**Product**
An unshielded Category 6 RJ45 keystone jack for wall plates and patch panels, wired with a punch-down tool.

**Who needs it**
Installers of office and home networks. They wire jacks all day, check the colours, and sometimes have to correct a wire later.

**Fits and mates with**
- Keystone panel: opening 14.7 x 16.4 mm; catch edges 19.3 mm apart, 1.5 to 2 mm thick, 7.9 mm behind the face.
- RJ45 plugs to IEC 60603-7: body 11.68 x 6.6 mm, blades 6.02 ±0.13 mm below its top.
- Solid copper wire, 22 to 26 AWG (0.64 to 0.40 mm), about 1 mm over the insulation.
- Cable jacket up to 6 mm, arriving straight from behind.
- Standard 110 impact tool.

**Targets**
- Size: at most 36 mm front to back, 19 mm wide and 25 mm high. Jacks sit side by side.
- Mass: at most 8 g.
- Plug: goes in with 20 N at most, withstands a 50 N pull, lasts 750 matings.
- Wiring: withstands 100 N from the tool at any terminal. The jack is wired before it is clipped in.
- Release from the panel: by finger, 30 N at most.
- Near-end crosstalk loss: 54 dB at 100 MHz and 46 dB at 250 MHz, with any plug in the standard's range.
- Electrical: 1.5 A per contact at up to 60 V; a test of 1,000 V for one minute between neighbouring circuits.
- Fire: flame class V-0 for any plastics. Dry indoor use.

**In use**
- Wiring colours are shown on the jack.
- Finished wires are protected, but their colours can still be checked.
- A wire can be redone with ordinary tools.

**Business**
- 2,000,000 a year.
- Factory cost at most US$0.60.

**Design reasoning**

**What the numbers ask for**

Three loads shape the jack. A 50 N pull on the plug has to reach the panel. A 100 N blow at any of eight terminals has to reach the bench. Eight contacts have to press firmly without pushing the plug back by more than 20 N. The crosstalk limits are the hard electrical task, because the plug itself couples neighbouring pins and I can't change the plug.

**Where the eight wires go**

A fork for 22 AWG wire comes out 3 mm wide. With plastic between forks, the pitch is 3.81 mm. Eight in one row take 30.5 mm: too wide for 19 mm across the jack, and about 43 mm long if they follow the 12.3 mm of port and flange. Two rows of four, 10.3 mm apart, fit.

The terminals could face the rear. Then the jack would stand on its small face under the tool, and the cable would lie where the tool must go. I face them upward instead. The cable lies in a channel between the rows, and the jack stands on two long feet. Every slot, from 17.1 to 28.5 mm behind the face, lies within the length of the feet, which run from 16.3 to 30.5 mm.

**Joining port to terminals**

One-piece leads from port to fork would be cheaper, but they leave little freedom to cancel the plug's coupling. I use a 1.2 mm, four-layer FR4 board. Its tracks are to cross three of the pairs over, and small copper plates to add the balancing capacitance; none of this copper is in the model yet. This is where I spend money; the rest of the jack has to save it.

**Spring contacts in a short port**

The blades press 7.4 mm behind the face and push each wire down by 0.77 mm. An arm of 0.5 mm bronze wire clamped at its front bend would be 4.7 mm long. It would push with 3EI/L³ x 0.77 = 3 x 337/104 x 0.77 = 7.5 N and reach about 2,900 MPa. So the wire turns back in a hairpin, and the leg below it flexes too. I estimate 1 to 1.5 N per contact, to be measured. At 1.5 N the bend sees 1.5 x 6.1 / 0.0123 = 740 MPa, which calls for spring-temper phosphor bronze of about 1,000 MPa.

Straightened wire, bent on a multi-slide, wastes little metal. Nickel and a gold flash cover it all; thick gold goes only where the blade wipes. The tails alternate between two rows, 2.2 mm apart, to make room for solder pads. This gives two contact shapes, four of each.

A holder carries all eight, with 0.40 mm ribs between the bends and a comb for the tips. It is on the board during soldering, so it is moulded in PBT-GF30 V0.

**Gripping the copper**

Each terminal is a flat fork of 0.4 mm tinned phosphor bronze, stamped in a progressive die. Its 0.32 mm slot is narrower than the thinnest copper, 0.40 mm, and at 0.8 of the strip's thickness it can still be punched. The wire sits 4.9 mm above the slot's eye, so the tines have length to spring, though 22 AWG copper may leave them a lasting set. One shape serves all eight places.

The terminal block holds the wires' insulation, and its slot floors stop them. Pointed towers part the pairs. It is moulded in PC V0 because it takes the tool's blows. Four barbs snap it into the housing.

**Holding in the panel**

A fixed ramp hooks in front of one catch edge and a moulded cantilever in front of the other. A separate metal spring would add a piece and a step, which the cost aim rules out.

The cantilever is 1.8 mm thick and 18.6 mm long from tooth to root. To pass the edge it bends 1.25 mm, a strain of 1.5 x 1.8 x 1.25 / 18.6² = 1%. At 10 mm long it would need 3.4%, too much for ABS. Its stiffness is 3 x 2300 x 5.2 / 18.6³ = 5.6 N/mm, so the tooth clears at 7 N, or about twice that if the finger presses 6 mm further back. In place, 0.35 mm of bend remains as preload. The nose and a rib above it stop a hard press.

**The housing**

Die-cast zinc would be strong, but the tray's two side walls alone would weigh nearly 3 g of the 8 g allowed. I mould the housing in ABS V0, with a core from the rear and two side slides. The room behind the plug's catch therefore opens rearward, and the long faces along the pull have 0.6 degrees of draft.

The plug's latch catches on two shoulders, each 1.12 x 1.0 mm less a rounded corner. Fully engaged, 50 N gives 50 / 2.2 = 23 MPa. The flange passes the pull to the panel.

**Closing and marking**

A clear PC V0 cap shows the wire colours and holds the wires down with ribs. Two hooks with backs sloping at 50 degrees hold it, so a screwdriver under the skirt can lift it off. Windows above the hooks let the mould form them without slides. Two PET labels cover the barb windows and are to carry the wiring colours; as modelled they are still blank.

**Bought parts and assembly**

Wire, strip, resin, board laminate and label film are bought; there are no screws. The order is:

1. Slide the eight contacts onto the holder from the front.
2. Press the holder's two pegs into the board.
3. Press in the eight forks and solder all sixteen tails.
4. Slide this unit into the housing from behind.
5. Snap the block down over the forks. Its rear lip shuts the board in.
6. Test each circuit, stick on the labels and snap on the cap.

**Check against the brief**

- **Size:** met; 32 x 17.0 x 22.1 mm over labels, ramp and latch tooth, within 36 x 19 x 25 mm.
- **Mass:** met by estimate, about 7 g of the 8 g; to be weighed.
- **Panel:** met. The nose is 14.6 x 16.1 mm at its largest, in an opening of 14.7 x 16.4 mm, and 2.1 mm is free between catches and flange for at most 2 mm of panel.
- **Port:** met; 11.9 x 6.8 mm at its narrowest, for a plug of 11.68 x 6.6 mm.
- **Wire and cable:** the cable notch is 6.3 mm wide for a 6 mm jacket, met. The grip over the full wire range is to be tested, above all 26 AWG after 22 AWG. So is the fit of a standard 110 tool between the towers.
- **Plug force:** to be tested. The contacts should ask for 8 x 1.5 x tan(27° + 17° for friction) = 12 N.
- **50 N pull:** to be tested, also with worn plugs; only the pressure on the shoulders is worked out.
- **750 matings:** to be tested.
- **100 N at a terminal:** to be tested on the bench. One foot alone sees about 100 / (0.9 x 14.2) = 8 MPa. The latch tooth reaches 1.1 mm below the feet and gives way first.
- **Release force:** to be tested; by calculation about 13 N when pressed 6 mm behind the tooth, and 26 N at 10 mm.
- **Crosstalk:** at 100 MHz I estimate 56 dB, to be tested. At 250 MHz the tightest pairing is on the limit with a middling plug and about 44.5 dB with the worst: missed. The board's plates must be drawn and trimmed until the worst plug passes too.
- **1.5 A:** a contact has about 17 x 0.000115 / 0.196 = 10 milliohm, or 22 mW. Temperature rise is to be tested.
- **60 V and the 1,000 V test:** to be tested; neighbouring contact wires are 0.52 mm apart.
- **V-0 and dry use:** the four mouldings are in V0 resins and the board in FR4, but V-0 isn't shown until the grades' listings cover the walls as drawn, 1.1 mm in the clear cap. The label film's class is to be confirmed. Nothing is sealed, which suits dry use.
- **Colours and rework:** colours met by labels and clear cap. The cap lifts off for rework, but a fork's grip on a second wire is to be tested.
- **Volume:** not shown. Every piece comes from a high-volume process, but mould cavities, and machine hours for 16 million contacts and as many forks a year, have to be worked out.
- **Cost:** open against US$0.60; parts and assembly must be priced before release, the board first. Formed wire, local gold, one fork shape, a moulded latch and snap joints serve it.

Some weak spots stay open. Wired while hanging in a panel, the tray could droop by an estimated 1.3 mm and keep a slight set, despite the keels beneath it: it needs deeper keels, or a label that says to unclip the jack first. A narrower phone plug can permanently bend the outer contacts; if the buyer wants the port to survive one, they need more spring travel. Nothing clamps the cable's jacket: the block needs an anchor for a tie, unless the buyer's panels hold the cables. I have neither answer yet.

design.py (build123d, millimetres) builds the pieces and their assembly, and ends with product, the parts list, where each made piece names the folder of its shop programs. Its other words: bodies: what moves as one, the first standing still; joins: how the copies of a body hold; joints: a tree, each at 0 in the pose drawn; after: joints that move first; holds_by: the pair that keeps a setting, or hand, or load; flexible: thin and springy; order: each copy with the way it comes from, and how far; show: about six seconds of the product at work; stands: false if it is held, hung or bolted down; mounted: what a wall, door or bench holds; comes_out: pulls right out; part_of: the larger machine; limbs: a latch, tab or flap that bends as part of its piece; yearly: how many are made in a year; spec: the ratings, loads, sizes and flows of such a product; tools: tool points with their payload.

FILE: design.py
"""Unshielded Cat 6 keystone jack, punched down at 90 degrees to the port."""
from math import atan2, cos, degrees, radians, tan

from build123d import *


# Heights count from the lower edge of the face, and y runs from the face to the rear.
DRAFT = 0.6
SLOPE = tan(radians(DRAFT))
PLAY = 0.1

# Nose, ramp and flange: keystone, for a panel to 2 thick whose catch edges are 19.3 apart
NOSE_W, NOSE_H, NOSE_R, FACE_R = 14.5, 16, 0.3, 0.15
SEAT_W, SEAT_H = NOSE_W + 0.1, NOSE_H + 0.1  # the nose where it sits in the panel
TOP, BOTTOM = (NOSE_H + SEAT_H) / 2, (NOSE_H - SEAT_H) / 2
SEAT_Y, FLANGE_Y, TRAY_Y, LENGTH = 7.9, 10, 12.3, 32
WIDTH, EDGE_R = 16.8, 0.5
RAMP_W, RAMP_L, RAMP_H, RAMP_LAND, RAMP_BEVEL = 10, 1.8, 1.5, 0.7, 0.9
RECESSES, RECESS_DEPTH = [(0, 2.7, 12, 3.5), (5, 14.05, 2.4, 2.4)], 0.2  # x, z, width, height

# Port: RJ45 jack, IEC 60603-7
PORT_W, PORT_H, PORT_Z, PORT_DEPTH = 11.9, 6.8, 5.5, 8.45
KEY_W, KEY_Z, NOTCH_W, ROOF_Z, MOUTH_Z = 6.3, 14, 4.06, 15, 15.7
CATCH_Y = 2.4
PITCH = 1.02
PIN_X = {pin: (4.5 - pin) * PITCH for pin in range(1, 9)}
BLADE_Y, BLADE_Z = CATCH_Y + 5, PORT_Z + PORT_H - 6.02  # where the blades of a latched plug press

# Inside of the housing
WALL, KEY_FLOOR, FLOOR_Z = 1.2, 9.6, 0.95
BAY_W, POCKET_W, POCKET_Z, TAILS_W = 9.3, 12.4, 15.15, 12.6
CORE_X, CORE_W, CORE_H = 5.15, 1.7, 1.6

# Tray, feet and panel latch
TRAY_TOP, TRAY_BOTTOM, TRAY_CHAMFER = 7, -0.8, 2
TRAY_W, TRAY_R, WELL_W, KEEL_Z = 13.5, 1.2, 12.8, -1.8  # for a punch-down of 100 N while it hangs in the panel
FOOT_FRONT, FOOT_REAR, FOOT_RUN = 16.3, 31.4, 0.9
LATCH_W, LATCH_T, LATCH_Z, LATCH_TIP = 10.4, 1.8, -3.6, 4.6  # the panel presses it in by 0.35
TOOTH_H, TOOTH_LAND, TOOTH_R = 0.9, 0.6, 0.2
LATCH_ROOT, LATCH_SWING, TIP_T, STOP_Z = 26.5, 4.6, 0.4, -0.6  # it stops before the ramp can leave the panel
FOOT_Z = LATCH_Z + (LATCH_ROOT - SEAT_Y) * SLOPE  # level with the latch's root
LIFT = TOOTH_H - LATCH_Z  # the tooth stands on the floor

# Board
BOARD_Z, BOARD_T, BOARD_W, TONGUE_W, BOARD_END, BOARD_R = 1.4, 1.2, 14.3, 11.8, 30.4, 0.5
WIRE_HOLE, TAIL_SLOT_W, PEG_HOLE = 0.7, 1, 1.1
BOARD_TOP, TAIL_END = BOARD_Z + BOARD_T, BOARD_Z - 0.4
TONGUE_Y, SHOULDER_Y = WALL + PLAY, TRAY_Y + PLAY

# Spring contacts: 1 to 1.5 N on blades of 6.02 +-0.13, at 520 to 740 MPa in spring-temper wire (ASTM B159, 1000 MPa)
WIRE, BEND_R, BEND_Y, RISE = 0.5, 1.05, 2.7, 27
LEAD, LEAD_L, KINK_R = 10, 2.3, 2  # the arm starts flatter, so that it stays under the plug's body
TAIL_Y = {pin: 8.9 if pin % 2 else 11.1 for pin in PIN_X}
KNEE_R, LEG_Z, ARM = 0.7, 3.05, 4.5
PRELOAD = 3  # degrees by which the arm is formed steeper than it sits
BEND_Z = LEG_Z + BEND_R
KINK = Vector(BEND_Y, BEND_Z) + Vector(LEAD_L, BEND_R + KINK_R).rotate(Axis.Z, LEAD)  # the kink's centre, seen from the side
TIP = KINK + Vector(ARM, WIRE / 2 - KINK_R).rotate(Axis.Z, RISE)  # the tip's upper edge, which bears on the comb's roof
ARM_Z = TIP.Y - (TIP.X - BLADE_Y) * tan(radians(RISE))  # where a blade meets the arm
LEVER = BLADE_Y - BEND_Y + BEND_R
CONTACT_SWING = round(degrees(atan2(ARM_Z - BEND_Z, LEVER) - atan2(BLADE_Z - BEND_Z, LEVER)))

# Holder: the contacts wrap round its nose, and their tips run in its comb
HOLDER_W, GROOVE_W = BAY_W - 2 * PLAY, 0.62
HOLDER_TOP, GROOVE_DEPTH = 5.2, 0.8  # low ribs, so that they fill
HOLDER_END, COMB_REAR, COMB_TOP, TIP_GAP, SOLE_T = 11.7, 11.1, 8.9, 0.3, 0.9
GRIP_Y, GRIP_W = 8, WIRE - 0.04  # behind this the legs are pressed into their grooves
PEG_D, PEG_L, PEGS = PEG_HOLE + 0.08, 1.1, [(-4.75, 6), (4.75, 6)]

# Terminals: 110 punch-down, 22 to 26 AWG
MID_Y, SLOT_PITCH, ROW_X = 22.8, 3.81, 5.15
SLOT_Y = [MID_Y + (k - 1.5) * SLOT_PITCH for k in range(4)]
ROWS = {ROW_X: (1, 2, 5, 4), -ROW_X: (8, 7, 6, 3)}  # pins from front to rear
IDC_AT = {pin: (x, y) for x, pins in ROWS.items() for pin, y in zip(pins, SLOT_Y)}
IDC_T, IDC_W, IDC_TIP_W, IDC_TOP, IDC_R = 0.4, 3, 2.4, 10.8, 0.2
IDC_TAIL, TAIL_POINT = 2.2, (0.15, 0.4)  # a blade with the section of both tines; its corners bite into a plated slot
FORK_W, FORK_Z, FORK_EYE, MOUTH_W, MOUTH_H = 0.32, 3.5, 0.4, 1.2, 0.9  # long tines that spring for copper of 0.4 to 0.64

# Terminal block
BLOCK_W, BLOCK_END, CHANNEL_W, SHOULDER_Z, END_LEAN = TRAY_W - 2 * PLAY, 31.8, 6.8, 12.6, 8
SLOT_W, SLOT_Z, FUNNEL_Z, PEAK_Z, PEAK_LAND, PEAK_BEVEL = 0.95, 7.9, 11, 14.6, 0.6, (0.7, 2.4)
LEDGE_OUT, LEDGE_L, LEDGE_GAP = 0.85, 17.6, 1.7
LUG_X, LUG_Z, LUG_H = 7.1, 10.3, 2
CHANNEL_Z, SLIT_W, SLIT_MOUTH, SLIT_LEAD = 6.6, 0.6, 1.5, 0.8
BARB_Y = (21.5, 27.5)
BARB_L, BARB_OUT, BARB_Z, BARB_H, BARB_LAND = 2.4, 0.7, 5.6, 1.8, 0.6
BARB_PLAY = 0.25  # room over the barbs, so that they still catch when the block stands on a thick board

# Cap
CAP_W, CAP_L, CAP_T, CAP_R, CAP_EDGE_R, SKIRT_Z, END_Z = 16.7, 18, 1.1, 0.7, 0.3, 8, 12.8
CAP_TOP, SKIRT_X, CAP_INSIDE = PEAK_Z + CAP_T, CAP_W / 2 - CAP_T, CAP_L - 2 * CAP_T
CABLE_W, CABLE_Y = 6.3, 27.6
RIB_X, FIN_X, FIN_T, STUFFER_Z = CHANNEL_W / 2 - PLAY, BLOCK_W / 2 + PLAY, 0.6, 9
RIB_T = 1.2
STUFFER_X, END_CHAMFER = 4.4, 0.5
WINDOW_W, WINDOW_L = 1.5, 2
HOOK_W, HOOK_X, HOOK_LAND, SKIRT_SWING = 1.4, 6.7, 0.3, 4.5
HOOK_BACK = 50  # its back slopes, so that a screwdriver under the skirt lifts it off the lug
HOOK_Z = LUG_Z - (LUG_X - HOOK_X) * tan(radians(HOOK_BACK))

# Wiring labels
LABEL_L, LABEL_H, LABEL_T, LABEL_R, LABEL_Y, LABEL_Z = 19.4, 7, 0.1, 0.4, 22.1, 3.4

UPWARD, DOWNWARD = (Align.CENTER, Align.MIN), (Align.CENTER, Align.MAX)


def across(y, z=0):
    """The section plane at y, facing the front, with its origin at height z."""
    return Plane((0, y, z), x_dir=(1, 0, 0), z_dir=(0, -1, 0))


def level(z, y=0):
    """The level plane at height z, with its origin at y."""
    return Plane((0, y, z))


def plug_room():
    with BuildPart() as port:
        with BuildSketch(across(PORT_DEPTH, PORT_Z)):
            Rectangle(PORT_W, PORT_H, align=UPWARD)
        extrude(amount=PORT_DEPTH, taper=-DRAFT)
    return port.part


def panel_latch():
    """The cantilever under the housing; its tooth's lead-in runs up to the tip, and it rises by the draft toward its root."""
    heel, over, tooth = LATCH_ROOT + LATCH_T, LATCH_Z + LATCH_T, LATCH_Z - TOOTH_H
    with BuildPart() as latch:
        with BuildSketch(Plane.YZ):
            Polygon((LATCH_TIP, over - (SEAT_Y - LATCH_TIP) * SLOPE), (LATCH_TIP, over - TIP_T), (SEAT_Y - TOOTH_LAND, tooth),
                    (SEAT_Y, tooth), (SEAT_Y, LATCH_Z), (LATCH_ROOT, FOOT_Z), (heel, FOOT_Z), (heel, 0), (LATCH_ROOT, 0),
                    (LATCH_ROOT, FOOT_Z + LATCH_T), align=None)
        extrude(amount=WIDTH / 2, both=True)
        corners = latch.edges().filter_by(Axis.X)
        fillet(corners.group_by(Axis.Z)[0] + corners.group_by(Axis.Y)[0], TOOTH_R)
        fillet(latch.edges().filter_by(Axis.X).group_by(Axis.Y)[-2].sort_by(Axis.Z)[1], EDGE_R)
        with BuildSketch():
            Trapezoid(LATCH_W + 2 * LENGTH * SLOPE, LENGTH, 90 + DRAFT, align=UPWARD)
        extrude(amount=-2 * LIFT, mode=Mode.INTERSECT)
    return latch.part


def feet():
    """What the jack stands on while it is wired; the wells leave two feet with keels, and a cross wall for the latch's root."""
    with BuildPart() as base:
        with BuildSketch(Plane.YZ):
            Polygon((FLANGE_Y, BOTTOM), (TRAY_Y + TRAY_R, KEEL_Z), (FOOT_FRONT, KEEL_Z), (FOOT_FRONT, FOOT_Z),
                    (FOOT_REAR - FOOT_RUN, FOOT_Z), (FOOT_REAR, TRAY_BOTTOM), align=None)
        extrude(amount=SEAT_W / 2, both=True)
        fillet(base.edges().filter_by(Axis.Z), EDGE_R)
    return base.part


def panel_ramp():
    """The fixed catch on top of the nose."""
    crest = TOP + RAMP_H
    with BuildPart() as ramp:
        with BuildSketch(Plane.YZ) as side:
            Polygon((SEAT_Y - RAMP_L, NOSE_H), (SEAT_Y, NOSE_H), (SEAT_Y, crest), (SEAT_Y - RAMP_LAND, crest), align=None)
            fillet(side.vertices().group_by(Axis.Y)[-1], TOOTH_R)
        extrude(amount=RAMP_W / 2, both=True)
        with BuildSketch(across(SEAT_Y, NOSE_H)) as front:
            Rectangle(RAMP_W, crest - NOSE_H, align=UPWARD)
            chamfer(front.vertices().group_by(Axis.Y)[-1], RAMP_BEVEL)
        extrude(amount=RAMP_L, mode=Mode.INTERSECT)
    return ramp.part


def make_housing():
    port, latch, ramp, base = plug_room(), panel_latch(), panel_ramp(), feet()
    with BuildPart() as housing:
        # Stop flange and tray
        with BuildSketch(Plane.YZ) as side:
            Polygon((FLANGE_Y, BOTTOM), (FLANGE_Y + TRAY_CHAMFER, TRAY_BOTTOM), (LENGTH, TRAY_BOTTOM), (LENGTH, TRAY_TOP),
                    (TRAY_Y, TRAY_TOP), (TRAY_Y, TOP - (TRAY_Y - FLANGE_Y) * SLOPE), (FLANGE_Y, TOP), align=None)
            fillet(side.vertices().group_by(Axis.Y)[2].sort_by(Axis.X)[0], TRAY_R)
        extrude(amount=WIDTH / 2, both=True)
        fillet(housing.edges().filter_by(Axis.Z).group_by(Axis.Y)[0], EDGE_R)
        with BuildSketch(across(LENGTH, TOP)):
            RectangleRounded(WIDTH, SEAT_H + LIFT, EDGE_R, align=DOWNWARD)
        extrude(amount=LENGTH, mode=Mode.INTERSECT)
        add(base)
        # Wells before and behind the latch's root
        with BuildSketch(across(FLANGE_Y, BOTTOM)):
            Rectangle(WELL_W, LIFT, align=DOWNWARD)
        extrude(amount=FLANGE_Y - LATCH_ROOT, taper=DRAFT, mode=Mode.SUBTRACT)
        with BuildSketch(across(LATCH_ROOT + LATCH_T, TRAY_BOTTOM)):
            Rectangle(WELL_W, LIFT, align=DOWNWARD)
        extrude(amount=LATCH_ROOT - LENGTH, taper=-DRAFT, mode=Mode.SUBTRACT)
        add(latch)
        # Rib that stops the latch under a hard press
        with BuildSketch(across(LATCH_ROOT, STOP_Z)):
            Rectangle(LATCH_T, -2 * STOP_Z, align=UPWARD)
        extrude(amount=LATCH_ROOT - TRAY_Y, taper=DRAFT)
        # Nose
        with BuildSketch(across(SEAT_Y, BOTTOM)) as seat:
            RectangleRounded(SEAT_W, SEAT_H, NOSE_R, align=UPWARD)
        extrude(amount=SEAT_Y, taper=DRAFT)
        fillet(housing.edges().group_by(Axis.Y)[0], FACE_R)
        extrude(seat.sketch, amount=SEAT_Y - FLANGE_Y)
        add(ramp)
        with BuildSketch(across(0)):
            for x, z, width, height in RECESSES:
                with Locations((x, z)):
                    Rectangle(width, height)
        extrude(amount=-RECESS_DEPTH, mode=Mode.SUBTRACT)
        # Port, and the stepped notch whose shoulders catch the plug's latch
        add(port, mode=Mode.SUBTRACT)
        with BuildSketch(across(CATCH_Y, KEY_FLOOR)) as steps:
            for width, top in ((BAY_W, PORT_Z + PORT_H), (KEY_W, KEY_Z), (NOTCH_W, ROOF_Z)):
                Rectangle(width, top - KEY_FLOOR, align=UPWARD)
            fillet([corner for step in steps.vertices().group_by(Axis.Y)[1:3] for corner in step.sort_by(Axis.X)[1:3]], NOSE_R)
        extrude(amount=CATCH_Y, mode=Mode.SUBTRACT)
        with BuildSketch(Plane.YZ):
            Polygon((0, KEY_Z), (CATCH_Y, KEY_Z), (CATCH_Y, ROOF_Z), (0, MOUTH_Z), align=None)
        extrude(amount=NOTCH_W / 2, both=True, mode=Mode.SUBTRACT)
        # Cored from the rear: room for the plug's latch, corner pockets and the holder's bay
        with BuildSketch(across(CATCH_Y, KEY_FLOOR)):
            Rectangle(KEY_W, ROOF_Z - KEY_FLOOR, align=UPWARD)
        extrude(amount=CATCH_Y - TRAY_Y, taper=-DRAFT, mode=Mode.SUBTRACT)
        with BuildSketch(across(WALL, ROOF_Z)), GridLocations(2 * CORE_X, 0, 2, 1):
            Rectangle(CORE_W, CORE_H, align=DOWNWARD)
        extrude(amount=WALL - TRAY_Y, taper=-DRAFT, mode=Mode.SUBTRACT)
        with BuildSketch(across(WALL, FLOOR_Z)):
            Rectangle(BAY_W, PORT_Z - FLOOR_Z, align=UPWARD)
        extrude(amount=WALL - TRAY_Y, taper=-DRAFT, mode=Mode.SUBTRACT)
        with BuildSketch(across(PORT_DEPTH, FLOOR_Z)):
            Rectangle(BAY_W, KEY_FLOOR - FLOOR_Z, align=UPWARD)
        extrude(amount=PORT_DEPTH - TRAY_Y, taper=-DRAFT, mode=Mode.SUBTRACT)
        with BuildSketch(across(PORT_DEPTH + WALL, BOARD_Z)):
            Rectangle(POCKET_W, POCKET_Z - BOARD_Z, align=UPWARD)
        extrude(amount=PORT_DEPTH + WALL - TRAY_Y, taper=-DRAFT, mode=Mode.SUBTRACT)
        # Seat of the board's tongue and the holder's sole
        with BuildSketch(across(WALL, BOARD_Z)):
            Rectangle(TONGUE_W + 2 * PLAY, BOARD_T + SOLE_T + PLAY, align=UPWARD)
        extrude(amount=WALL - TRAY_Y, taper=-DRAFT, mode=Mode.SUBTRACT)
        # Inside of the tray, with grooves in which the board slides and room for the solder tails
        for width, height in ((TRAY_W, TRAY_TOP), (BOARD_W + 2 * PLAY, BOARD_T)):
            with BuildSketch(level(BOARD_Z, TRAY_Y)):
                Trapezoid(width + 2 * (LENGTH - TRAY_Y) * SLOPE, LENGTH - TRAY_Y, 90 + DRAFT, align=UPWARD)
            extrude(amount=height, mode=Mode.SUBTRACT)
        with BuildSketch(across(TRAY_Y, FLOOR_Z - (TRAY_Y - WALL) * SLOPE)):
            Rectangle(TAILS_W, BOARD_T, align=UPWARD)
        extrude(amount=TRAY_Y - LENGTH, taper=-DRAFT, mode=Mode.SUBTRACT)
        with BuildSketch(across(TRAY_Y, BOARD_TOP + PLAY)):
            Rectangle(BOARD_W + 2 * PLAY, BOARD_T - PLAY, align=DOWNWARD)
        extrude(amount=TRAY_Y - LENGTH, taper=-DRAFT, mode=Mode.SUBTRACT)
        # Under each label, two windows for the block's barbs
        with BuildSketch(Plane.YZ), Locations([(y - PLAY / 2, BARB_Z + BARB_PLAY) for y in BARB_Y]):
            Rectangle(BARB_L + 2 * PLAY, BARB_PLAY + BARB_H + PLAY / 2, align=DOWNWARD)
        extrude(amount=WIDTH / 2, both=True, mode=Mode.SUBTRACT)
    return housing.part


def contact_bends(tail_y):
    """Knee, hairpin and kink: the radius and angle of each, and the straight after it."""
    return [(KNEE_R, 90, tail_y - KNEE_R - BEND_Y), (BEND_R, LEAD - 180, LEAD_L), (KINK_R, RISE - LEAD, ARM)]


def hairpin(tail_y):
    """Spring wire: a solder tail, a leg under the holder, and the arm that meets the plug."""
    with BuildPart() as contact:
        with BuildLine(Plane.YZ) as path:
            straight = Line((tail_y, TAIL_END), (tail_y, LEG_Z - KNEE_R))
            for radius, angle, length in contact_bends(tail_y):
                bend = JernArc(straight @ 1, straight % 1, radius, angle)
                straight = Line(bend @ 1, bend @ 1 + (bend % 1) * length)
        with BuildSketch(level(TAIL_END, tail_y)):
            Circle(WIRE / 2)
        sweep(path=path.wire())
    return contact.part


def make_short_contact():
    return hairpin(TAIL_Y[1])


def make_long_contact():
    return hairpin(TAIL_Y[2])


def comb_line(beyond):
    """A line square to the arms, so far beyond their tips: its ends at the comb's foot and roof."""
    y = TIP.X + beyond / cos(radians(RISE))
    return (y + (TIP.Y - HOLDER_TOP) * tan(radians(RISE)), HOLDER_TOP), (y, TIP.Y)


def make_holder():
    height, (foot, brow) = HOLDER_TOP - BOARD_TOP, comb_line(TIP_GAP - GROOVE_DEPTH)
    with BuildPart() as holder:
        # Round nose; the comb leans so that the tips stay in it as they sink
        with BuildSketch(Plane.YZ):
            Polygon((BEND_Y, BOARD_TOP), (HOLDER_END, BOARD_TOP), (HOLDER_END, HOLDER_TOP), (COMB_REAR, COMB_TOP),
                    (brow[0], COMB_TOP), brow, foot, (BEND_Y, HOLDER_TOP), align=None)
            with Locations((BEND_Y, BOARD_TOP + height / 2)):
                Circle(height / 2)
        extrude(amount=HOLDER_W / 2, both=True)
        # For each contact a groove round the nose and a slot in the comb
        with BuildSketch([Plane.YZ.offset(x) for x in PIN_X.values()]):
            with Locations((BEND_Y, BOARD_TOP + height / 2)):
                Rectangle(2 * (GRIP_Y - BEND_Y), height)
                SlotCenterPoint((GRIP_Y, 0), (0, 0), height - 2 * GROOVE_DEPTH, mode=Mode.SUBTRACT)
            Polygon(brow, foot, *comb_line(TIP_GAP), align=None)
        extrude(amount=GROOVE_W / 2, both=True, mode=Mode.SUBTRACT)
        # Narrow grooves that grip the legs, soles that slide into the housing, and pegs pressed into the board
        with BuildSketch(across(GRIP_Y, LEG_Z + WIRE / 2)), GridLocations(PITCH, 0, len(PIN_X), 1):
            Rectangle(GRIP_W, GROOVE_DEPTH, align=DOWNWARD)
        extrude(amount=-HOLDER_END, mode=Mode.SUBTRACT)
        with BuildSketch(level(BOARD_TOP, BEND_Y)), GridLocations((TONGUE_W + HOLDER_W) / 2, 0, 2, 1):
            Rectangle((TONGUE_W - HOLDER_W) / 2, HOLDER_END - BEND_Y, align=UPWARD)
        extrude(amount=SOLE_T)
        with BuildSketch(level(BOARD_TOP)), Locations(PEGS):
            Circle(PEG_D / 2)
        extrude(amount=-PEG_L)
        chamfer(holder.edges().group_by(Axis.Z)[0], 2 * PLAY)
    return holder.part


def make_board():
    """The bare board, its underside at z = 0"""
    with BuildPart() as board:
        with BuildSketch() as plan:
            for width, front in ((TONGUE_W, TONGUE_Y), (BOARD_W, SHOULDER_Y)):
                with Locations((0, front)):
                    Rectangle(width, BOARD_END - front, align=UPWARD)
            fillet(plan.vertices(), BOARD_R)
        extrude(amount=BOARD_T)
        with Locations([(x, TAIL_Y[pin]) for pin, x in PIN_X.items()]):
            Hole(WIRE_HOLE / 2)
        with Locations(PEGS):
            Hole(PEG_HOLE / 2)
        with BuildSketch(), Locations(list(IDC_AT.values())):
            SlotOverall(IDC_TAIL, TAIL_SLOT_W, rotation=90)
        extrude(amount=BOARD_T, mode=Mode.SUBTRACT)
    return board.part


def idc_flank():
    """One side of a fork's outline, from the tip of its tine to the point of its tail."""
    return [(IDC_TIP_W / 2, IDC_TOP), (IDC_W / 2, FORK_Z), (IDC_W / 2, BOARD_TOP), (IDC_TAIL / 2, BOARD_TOP),
            (IDC_TAIL / 2, TAIL_END + TAIL_POINT[1]), (IDC_TAIL / 2 - TAIL_POINT[0], TAIL_END)]


def make_idc():
    """A flat fork whose V mouth cuts the insulation and whose slot grips the copper"""
    with BuildPart() as idc:
        with BuildSketch(Plane.YZ) as flat:
            Polygon((0, TAIL_END), (0, FORK_Z), (FORK_W / 2, FORK_Z), (FORK_W / 2, IDC_TOP - MOUTH_H), (MOUTH_W / 2, IDC_TOP),
                    *idc_flank(), align=None)
            fillet(flat.vertices().group_by(Axis.X)[-1].sort_by(Axis.Y)[0], IDC_R)
            mirror(about=Plane.YZ)
            with Locations((0, FORK_Z)):
                Circle(FORK_EYE / 2, mode=Mode.SUBTRACT)
        extrude(amount=IDC_T / 2, both=True)
    return idc.part


def block_slits():
    """A slit for each fork, with a funnel at its mouth"""
    with BuildPart() as slits:
        with BuildSketch(level(IDC_TOP + 2 * PLAY)), Locations(list(IDC_AT.values())):
            Rectangle(SLIT_W, IDC_W)
        extrude(amount=BOARD_TOP - IDC_TOP - 2 * PLAY, taper=-DRAFT)
        with BuildSketch(level(BOARD_TOP)), Locations(list(IDC_AT.values())):
            Rectangle(SLIT_MOUTH, IDC_W + 3 * PLAY)
        extrude(amount=SLIT_LEAD, taper=30)
    return slits.part

def make_block():
    slits, side, lip = block_slits(), BLOCK_W / 2, BOARD_END + PLAY / 2
    with BuildPart() as block:
        with BuildSketch(level(BARB_Z, SHOULDER_Y)) as plan:
            Rectangle(BLOCK_W, BLOCK_END - SHOULDER_Y, align=UPWARD)
        extrude(amount=PEAK_Z - BARB_Z, taper=DRAFT)
        chamfer(block.edges().filter_by(Axis.Y).group_by(Axis.Z)[-1], *PEAK_BEVEL, reference=block.faces().sort_by(Axis.Z)[-1])
        extrude(plan.sketch, amount=BOARD_TOP - BARB_Z)
        # Ledges that lie on the tray's walls; the tool's knife trims the wires on them
        with BuildSketch(level(TRAY_TOP, MID_Y)), GridLocations(0, (LEDGE_L + LEDGE_GAP) / 2, 1, 2):
            Rectangle(BLOCK_W + 2 * LEDGE_OUT, (LEDGE_L - LEDGE_GAP) / 2)
        extrude(amount=SLOT_Z - TRAY_TOP)
        # Shoulders under the cap's end walls, which the end towers lead in; the front wall shuts the contacts' room
        with BuildSketch(Plane.YZ):
            with Locations((SHOULDER_Y + WALL, SHOULDER_Z)):
                Trapezoid(LENGTH, PEAK_Z - SHOULDER_Z, 90 + DRAFT, align=Align.MIN)
            with Locations((MID_Y, SHOULDER_Z)):
                Trapezoid(CAP_INSIDE - 3 * PLAY, PEAK_Z - SHOULDER_Z, 90 - END_LEAN, align=UPWARD, mode=Mode.SUBTRACT)
        extrude(amount=WIDTH / 2, both=True, mode=Mode.SUBTRACT)
        # Cable channel
        with BuildSketch(level(CHANNEL_Z, SHOULDER_Y + WALL + PLAY)):
            Rectangle(CHANNEL_W, LENGTH, align=UPWARD)
        extrude(amount=PEAK_Z, taper=-DRAFT, mode=Mode.SUBTRACT)
        # Wire slots; their funnels leave the pointed towers
        with BuildSketch([Plane.YZ.shift_origin((0, y, 0)) for y in SLOT_Y]):
            with BuildLine():
                floor = Line((0, SLOT_Z), (SLOT_W / 2, SLOT_Z))
                flank = PolarLine(floor @ 1, FUNNEL_Z - SLOT_Z, 90 - DRAFT)
                funnel = TangentArc(flank @ 1, ((SLOT_PITCH - PEAK_LAND) / 2, PEAK_Z), tangent=flank % 1)
                Line(funnel @ 1, (0, PEAK_Z))
                mirror(about=Plane.YZ)
            make_face()
        extrude(amount=WIDTH / 2, both=True, mode=Mode.SUBTRACT)
        add(slits, mode=Mode.SUBTRACT)
        # Lugs for the cap's hooks on the middle towers
        with BuildSketch(across(MID_Y, LUG_Z)):
            Polygon((side - PLAY, 0), (LUG_X, 0), (LUG_X, HOOK_LAND), (side - PLAY, LUG_H), align=None)
            mirror(about=Plane.YZ)
        extrude(amount=LEDGE_GAP / 2, both=True)
        # Room for the cap's ribs at the inner end of each slot
        with BuildSketch(level(STUFFER_Z - 3 * PLAY, MID_Y)), GridLocations(0, SLOT_PITCH, 1, len(SLOT_Y)):
            Rectangle(2 * (STUFFER_X + PLAY), RIB_T + 4 * PLAY)
        extrude(amount=PEAK_Z, taper=-DRAFT, mode=Mode.SUBTRACT)
        # Hollow under the channel, and the lip that shuts the board in and centres the block
        with BuildSketch(level(BOARD_TOP, SHOULDER_Y + WALL)):
            Rectangle(CHANNEL_W, lip - SHOULDER_Y - WALL, align=UPWARD)
        extrude(amount=CHANNEL_Z - WALL - BOARD_TOP, mode=Mode.SUBTRACT)
        with BuildSketch(level(BOARD_TOP, lip)):
            Rectangle(TAILS_W + 2 * PLAY, BLOCK_END - lip, align=UPWARD)
        extrude(amount=FLOOR_Z - BOARD_TOP, taper=DRAFT)
        # Barbs
        with BuildSketch([across(y, BARB_Z) for y in BARB_Y]):
            Polygon((side, -BARB_H), (side + BARB_OUT, -BARB_LAND), (side + BARB_OUT, 0), (side, 0), align=None)
            mirror(about=Plane.YZ)
        extrude(amount=BARB_L / 2, both=True)
    return block.part


def cap_hollow():
    """The inside of the cap, between long skirts and short end walls with a lead-in."""
    with BuildPart() as hollow:
        for length, top in ((CAP_INSIDE, PEAK_Z), (2 * LENGTH, END_Z)):
            with BuildSketch(level(SKIRT_Z, MID_Y)):
                Rectangle(2 * SKIRT_X, length)
            extrude(amount=top - SKIRT_Z, taper=DRAFT)
        chamfer(hollow.edges().filter_by(Axis.X).group_by(Axis.Z)[1].sort_by(Axis.Y)[1:3], END_CHAMFER)
    return hollow.part


def cap_windows():
    """Each window runs down to the top of a hook."""
    with BuildPart() as windows:
        with BuildSketch(level(HOOK_Z, MID_Y)), GridLocations(2 * SKIRT_X - WINDOW_W, 0, 2, 1):
            Rectangle(WINDOW_W, WINDOW_L)
        extrude(amount=CAP_TOP - HOOK_Z, taper=-DRAFT)
    return windows.part


def make_cap():
    hollow, windows, front, root = cap_hollow(), cap_windows(), MID_Y - CAP_INSIDE / 2 - END_CHAMFER, SKIRT_X + PLAY
    with BuildPart() as cap:
        # Outline with the cable notch
        with BuildSketch(level(SKIRT_Z)) as plan:
            with Locations((0, MID_Y)):
                Rectangle(CAP_W, CAP_L)
            with Locations((0, LENGTH)):
                SlotCenterToCenter(2 * (LENGTH - CABLE_Y), CABLE_W, rotation=90, mode=Mode.SUBTRACT)
            corners = plan.vertices().group_by(Axis.Y)
            fillet(corners[0] + corners[-1], CAP_R)
        extrude(amount=CAP_TOP - SKIRT_Z, taper=DRAFT)
        fillet(cap.edges().group_by(Axis.Z)[-1], CAP_EDGE_R)
        add(hollow, mode=Mode.SUBTRACT)
        # A cross rib over each slot; it goes down on both sides of the fork and keeps the wire in
        for inner, outer, thickness, bottom in ((RIB_X, root, RIB_T, END_Z), (RIB_X, STUFFER_X, RIB_T, STUFFER_Z), (FIN_X, root, FIN_T, STUFFER_Z)):
            with BuildSketch(level(PEAK_Z, MID_Y)), GridLocations(inner + outer, SLOT_PITCH, 2, len(SLOT_Y)):
                Rectangle(outer - inner, thickness)
            extrude(amount=bottom - PEAK_Z, taper=DRAFT)
        # Ribs along the channel
        with BuildSketch(level(PEAK_Z, front)), GridLocations(2 * RIB_X - CAP_T + PLAY, 0, 2, 1):
            Rectangle(CAP_T, SLOT_Y[2] + RIB_T / 2 - front, align=UPWARD)
        extrude(amount=END_Z - PEAK_Z)
        # Windows and hooks
        add(windows, mode=Mode.SUBTRACT)
        with BuildSketch(across(MID_Y)):
            Polygon((SKIRT_X, SKIRT_Z), (root, SKIRT_Z), (root, HOOK_Z + (root - HOOK_X) * tan(radians(HOOK_BACK))),
                    (HOOK_X, HOOK_Z), (HOOK_X, HOOK_Z - HOOK_LAND), align=None)
            mirror(about=Plane.YZ)
        extrude(amount=HOOK_W / 2, both=True)
    return cap.part


def make_label():
    with BuildPart() as label:
        with BuildSketch():
            RectangleRounded(LABEL_L, LABEL_H, LABEL_R)
        extrude(amount=LABEL_T)
    return label.part


if __name__ == "__main__":
    short_contact, long_contact, idc, label = make_short_contact(), make_long_contact(), make_idc(), make_label()
    assembly = Compound(children=[
        Location((0, 0, LIFT)) * make_housing(),  # Housing-1
        Location((0, 0, LIFT + BOARD_Z)) * make_board(),  # Board-1
        Location((0, 0, LIFT)) * make_holder(),  # Holder-1
        *[Location((PIN_X[pin], 0, LIFT)) * short_contact for pin in (1, 3, 5, 7)],  # Short contact
        *[Location((PIN_X[pin], 0, LIFT)) * long_contact for pin in (2, 4, 6, 8)],  # Long contact
        *[Location((*IDC_AT[pin], LIFT)) * idc for pin in PIN_X],  # IDC
        Location((0, 0, LIFT)) * make_block(),  # Block-1
        Location((0, 0, LIFT)) * make_cap(),  # Cap-1
        *[Location((s * WIDTH / 2, LABEL_Y, LIFT + LABEL_Z), (90, s * 90, 0)) * label for s in (1, -1)],  # Label
    ])

CONTACTS = [f"{kind} contact-{k}" for k in range(1, 5) for kind in ("Short", "Long")]
IDCS = [f"IDC-{pin}" for pin in PIN_X]
SKIRTS = {"near skirt": 1, "far skirt": -1}
PLUGGED = {f"contact {pin}": CONTACT_SWING for pin in PIN_X}
PRISED = dict.fromkeys(SKIRTS, SKIRT_SWING)

product = {
    "name": "Cat 6 keystone jack",
    "yearly": 2000000,
    "pieces": {
        "Housing": {"folder": "housing", "material": "ABS V0", "finish": "white plastic"},
        "Board": {"folder": "board", "material": "FR4", "finish": "green plastic"},
        "Holder": {"folder": "holder", "material": "PBT-GF30 V0", "finish": "white plastic"},
        "Short contact": {"folder": "short_contact", "material": "phosphor bronze", "finish": "gold", "flexible": True},
        "Long contact": {"folder": "long_contact", "material": "phosphor bronze", "finish": "gold", "flexible": True},
        "IDC": {"folder": "idc", "material": "phosphor bronze", "finish": "tin"},
        "Block": {"folder": "block", "material": "PC V0", "finish": "white plastic"},
        "Cap": {"folder": "cap", "material": "PC V0", "finish": "clear"},
        "Label": {"folder": "label", "material": "PET", "finish": "white plastic"},
    },
    "bodies": {"jack": ["Housing-1"], "cap": ["Cap-1"]},
    "joins": [*[[lead, "Board-1", "solder"] for lead in CONTACTS + IDCS], ["Holder-1", "Board-1", "press"],
              ["Block-1", "Housing-1", "snap"], ["Label-1", "Housing-1", "glue"], ["Label-2", "Housing-1", "glue"]],
    # A screwdriver prises the skirts off one after the other, and the cap tilts as it lifts
    "joints": [{"name": "cap", "type": "slide", "on": "jack", "moves": "cap", "at": [0, MID_Y, LIFT + CAP_TOP], "axis": [0, 0, 1],
                "range": [0, 9], "after": PRISED, "comes_out": True, "holds_by": ["Cap-1", "Block-1"]}],
    # The latch bends along its length, a contact's leg and hairpin bend with its arm, and the cap's top with its skirts
    "limbs": [
        {"name": "latch", "of": "Housing-1", "box": [[-PORT_W / 2, 0, -LIFT - 1], [PORT_W / 2, LATCH_ROOT, TRAY_BOTTOM]],
         "at": [0, LATCH_ROOT, LIFT + LATCH_Z + LATCH_T / 2], "axis": [-1, 0, 0], "range": [0, LATCH_SWING]},
        *[{"name": name, "of": copy, "box": [[-WIRE, 0, BEND_Z], [WIRE, HOLDER_END, KEY_FLOOR]],
           "at": [x, BEND_Y - BEND_R, LIFT + BEND_Z], "axis": [-1, 0, 0], "range": [0, CONTACT_SWING]}
          for name, copy, x in zip(PLUGGED, CONTACTS, PIN_X.values())],
        *[{"name": name, "of": "Cap-1",
           "box": [[s * SKIRT_X - CAP_T - PLAY, TRAY_Y, TRAY_TOP], [s * SKIRT_X + CAP_T + PLAY, LENGTH, PEAK_Z]],
           "at": [s * (CAP_W - CAP_T) / 2, MID_Y, LIFT + PEAK_Z + CAP_T / 2], "axis": [0, -s, 0], "range": [0, SKIRT_SWING]}
          for name, s in SKIRTS.items()]],
    "order": [
        {"group": "contact set", "steps": [
            {"put": ["Holder-1"]},
            {"put": CONTACTS, "from": [0, -1, 0], "travel": 12}]},
        {"group": "insert", "steps": [
            {"put": ["Board-1"]},
            {"put": ["@contact set"], "from": [0, 0, 1], "travel": 5},
            {"put": IDCS, "from": [0, 0, 1], "travel": 5}]},
        {"put": ["Housing-1"]},
        {"put": ["@insert"], "from": [0, 1, 0], "travel": LENGTH},
        {"put": ["Block-1"], "from": [0, 0, 1], "travel": 18},
        {"put": ["Label-1"], "from": [1, 0, 0], "travel": 5},
        {"put": ["Label-2"], "from": [-1, 0, 0], "travel": 5},
        {"put": ["Cap-1"], "from": [0, 0, 1], "travel": 10}],
    "show": [
        {"move": PRISED, "seconds": 0.4}, {"move": {"cap": 9}, "seconds": 1.2},
        {"move": {"cap": 0}, "seconds": 1.2}, {"move": dict.fromkeys(SKIRTS, 0), "seconds": 0.2},
        {"move": {"latch": LATCH_SWING}, "seconds": 0.8}, {"move": {"latch": 0}, "seconds": 0.4},
        {"move": PLUGGED, "seconds": 1}, {"move": dict.fromkeys(PLUGGED, 0), "seconds": 0.8}],
    "stands": False, "mounted": ["Housing-1"], "part_of": "patch panel",
    "spec": {"mates": [["Housing-1", "RJ45 jack"], ["Housing-1", "keystone jack"]],
             # It tilts out about its ramp before it is drawn back, and a new one is wired with a punch-down tool
             "swap": {"pull": [0, 1, 0], "grip": "Housing-1", "release": "latch", "tools": False},
             "amps": {"Short contact-1": 1.5, "Long contact-1": 1.5, "IDC-1": 1.5}, "volts": 60, "grams": 7,
             "loads": [{"on": "Housing-1", "newtons": 50, "way": [0, -1, 0],  # a pull on the latched plug
                        "at": [(KEY_W + NOTCH_W) / 4, CATCH_Y, LIFT + (KEY_Z + ROOF_Z) / 2]},
                       {"on": "Block-1", "newtons": 100, "way": [0, 0, -1],  # the punch-down tool
                        "at": [ROW_X, SLOT_Y[-1], LIFT + SLOT_Z]}]},
}
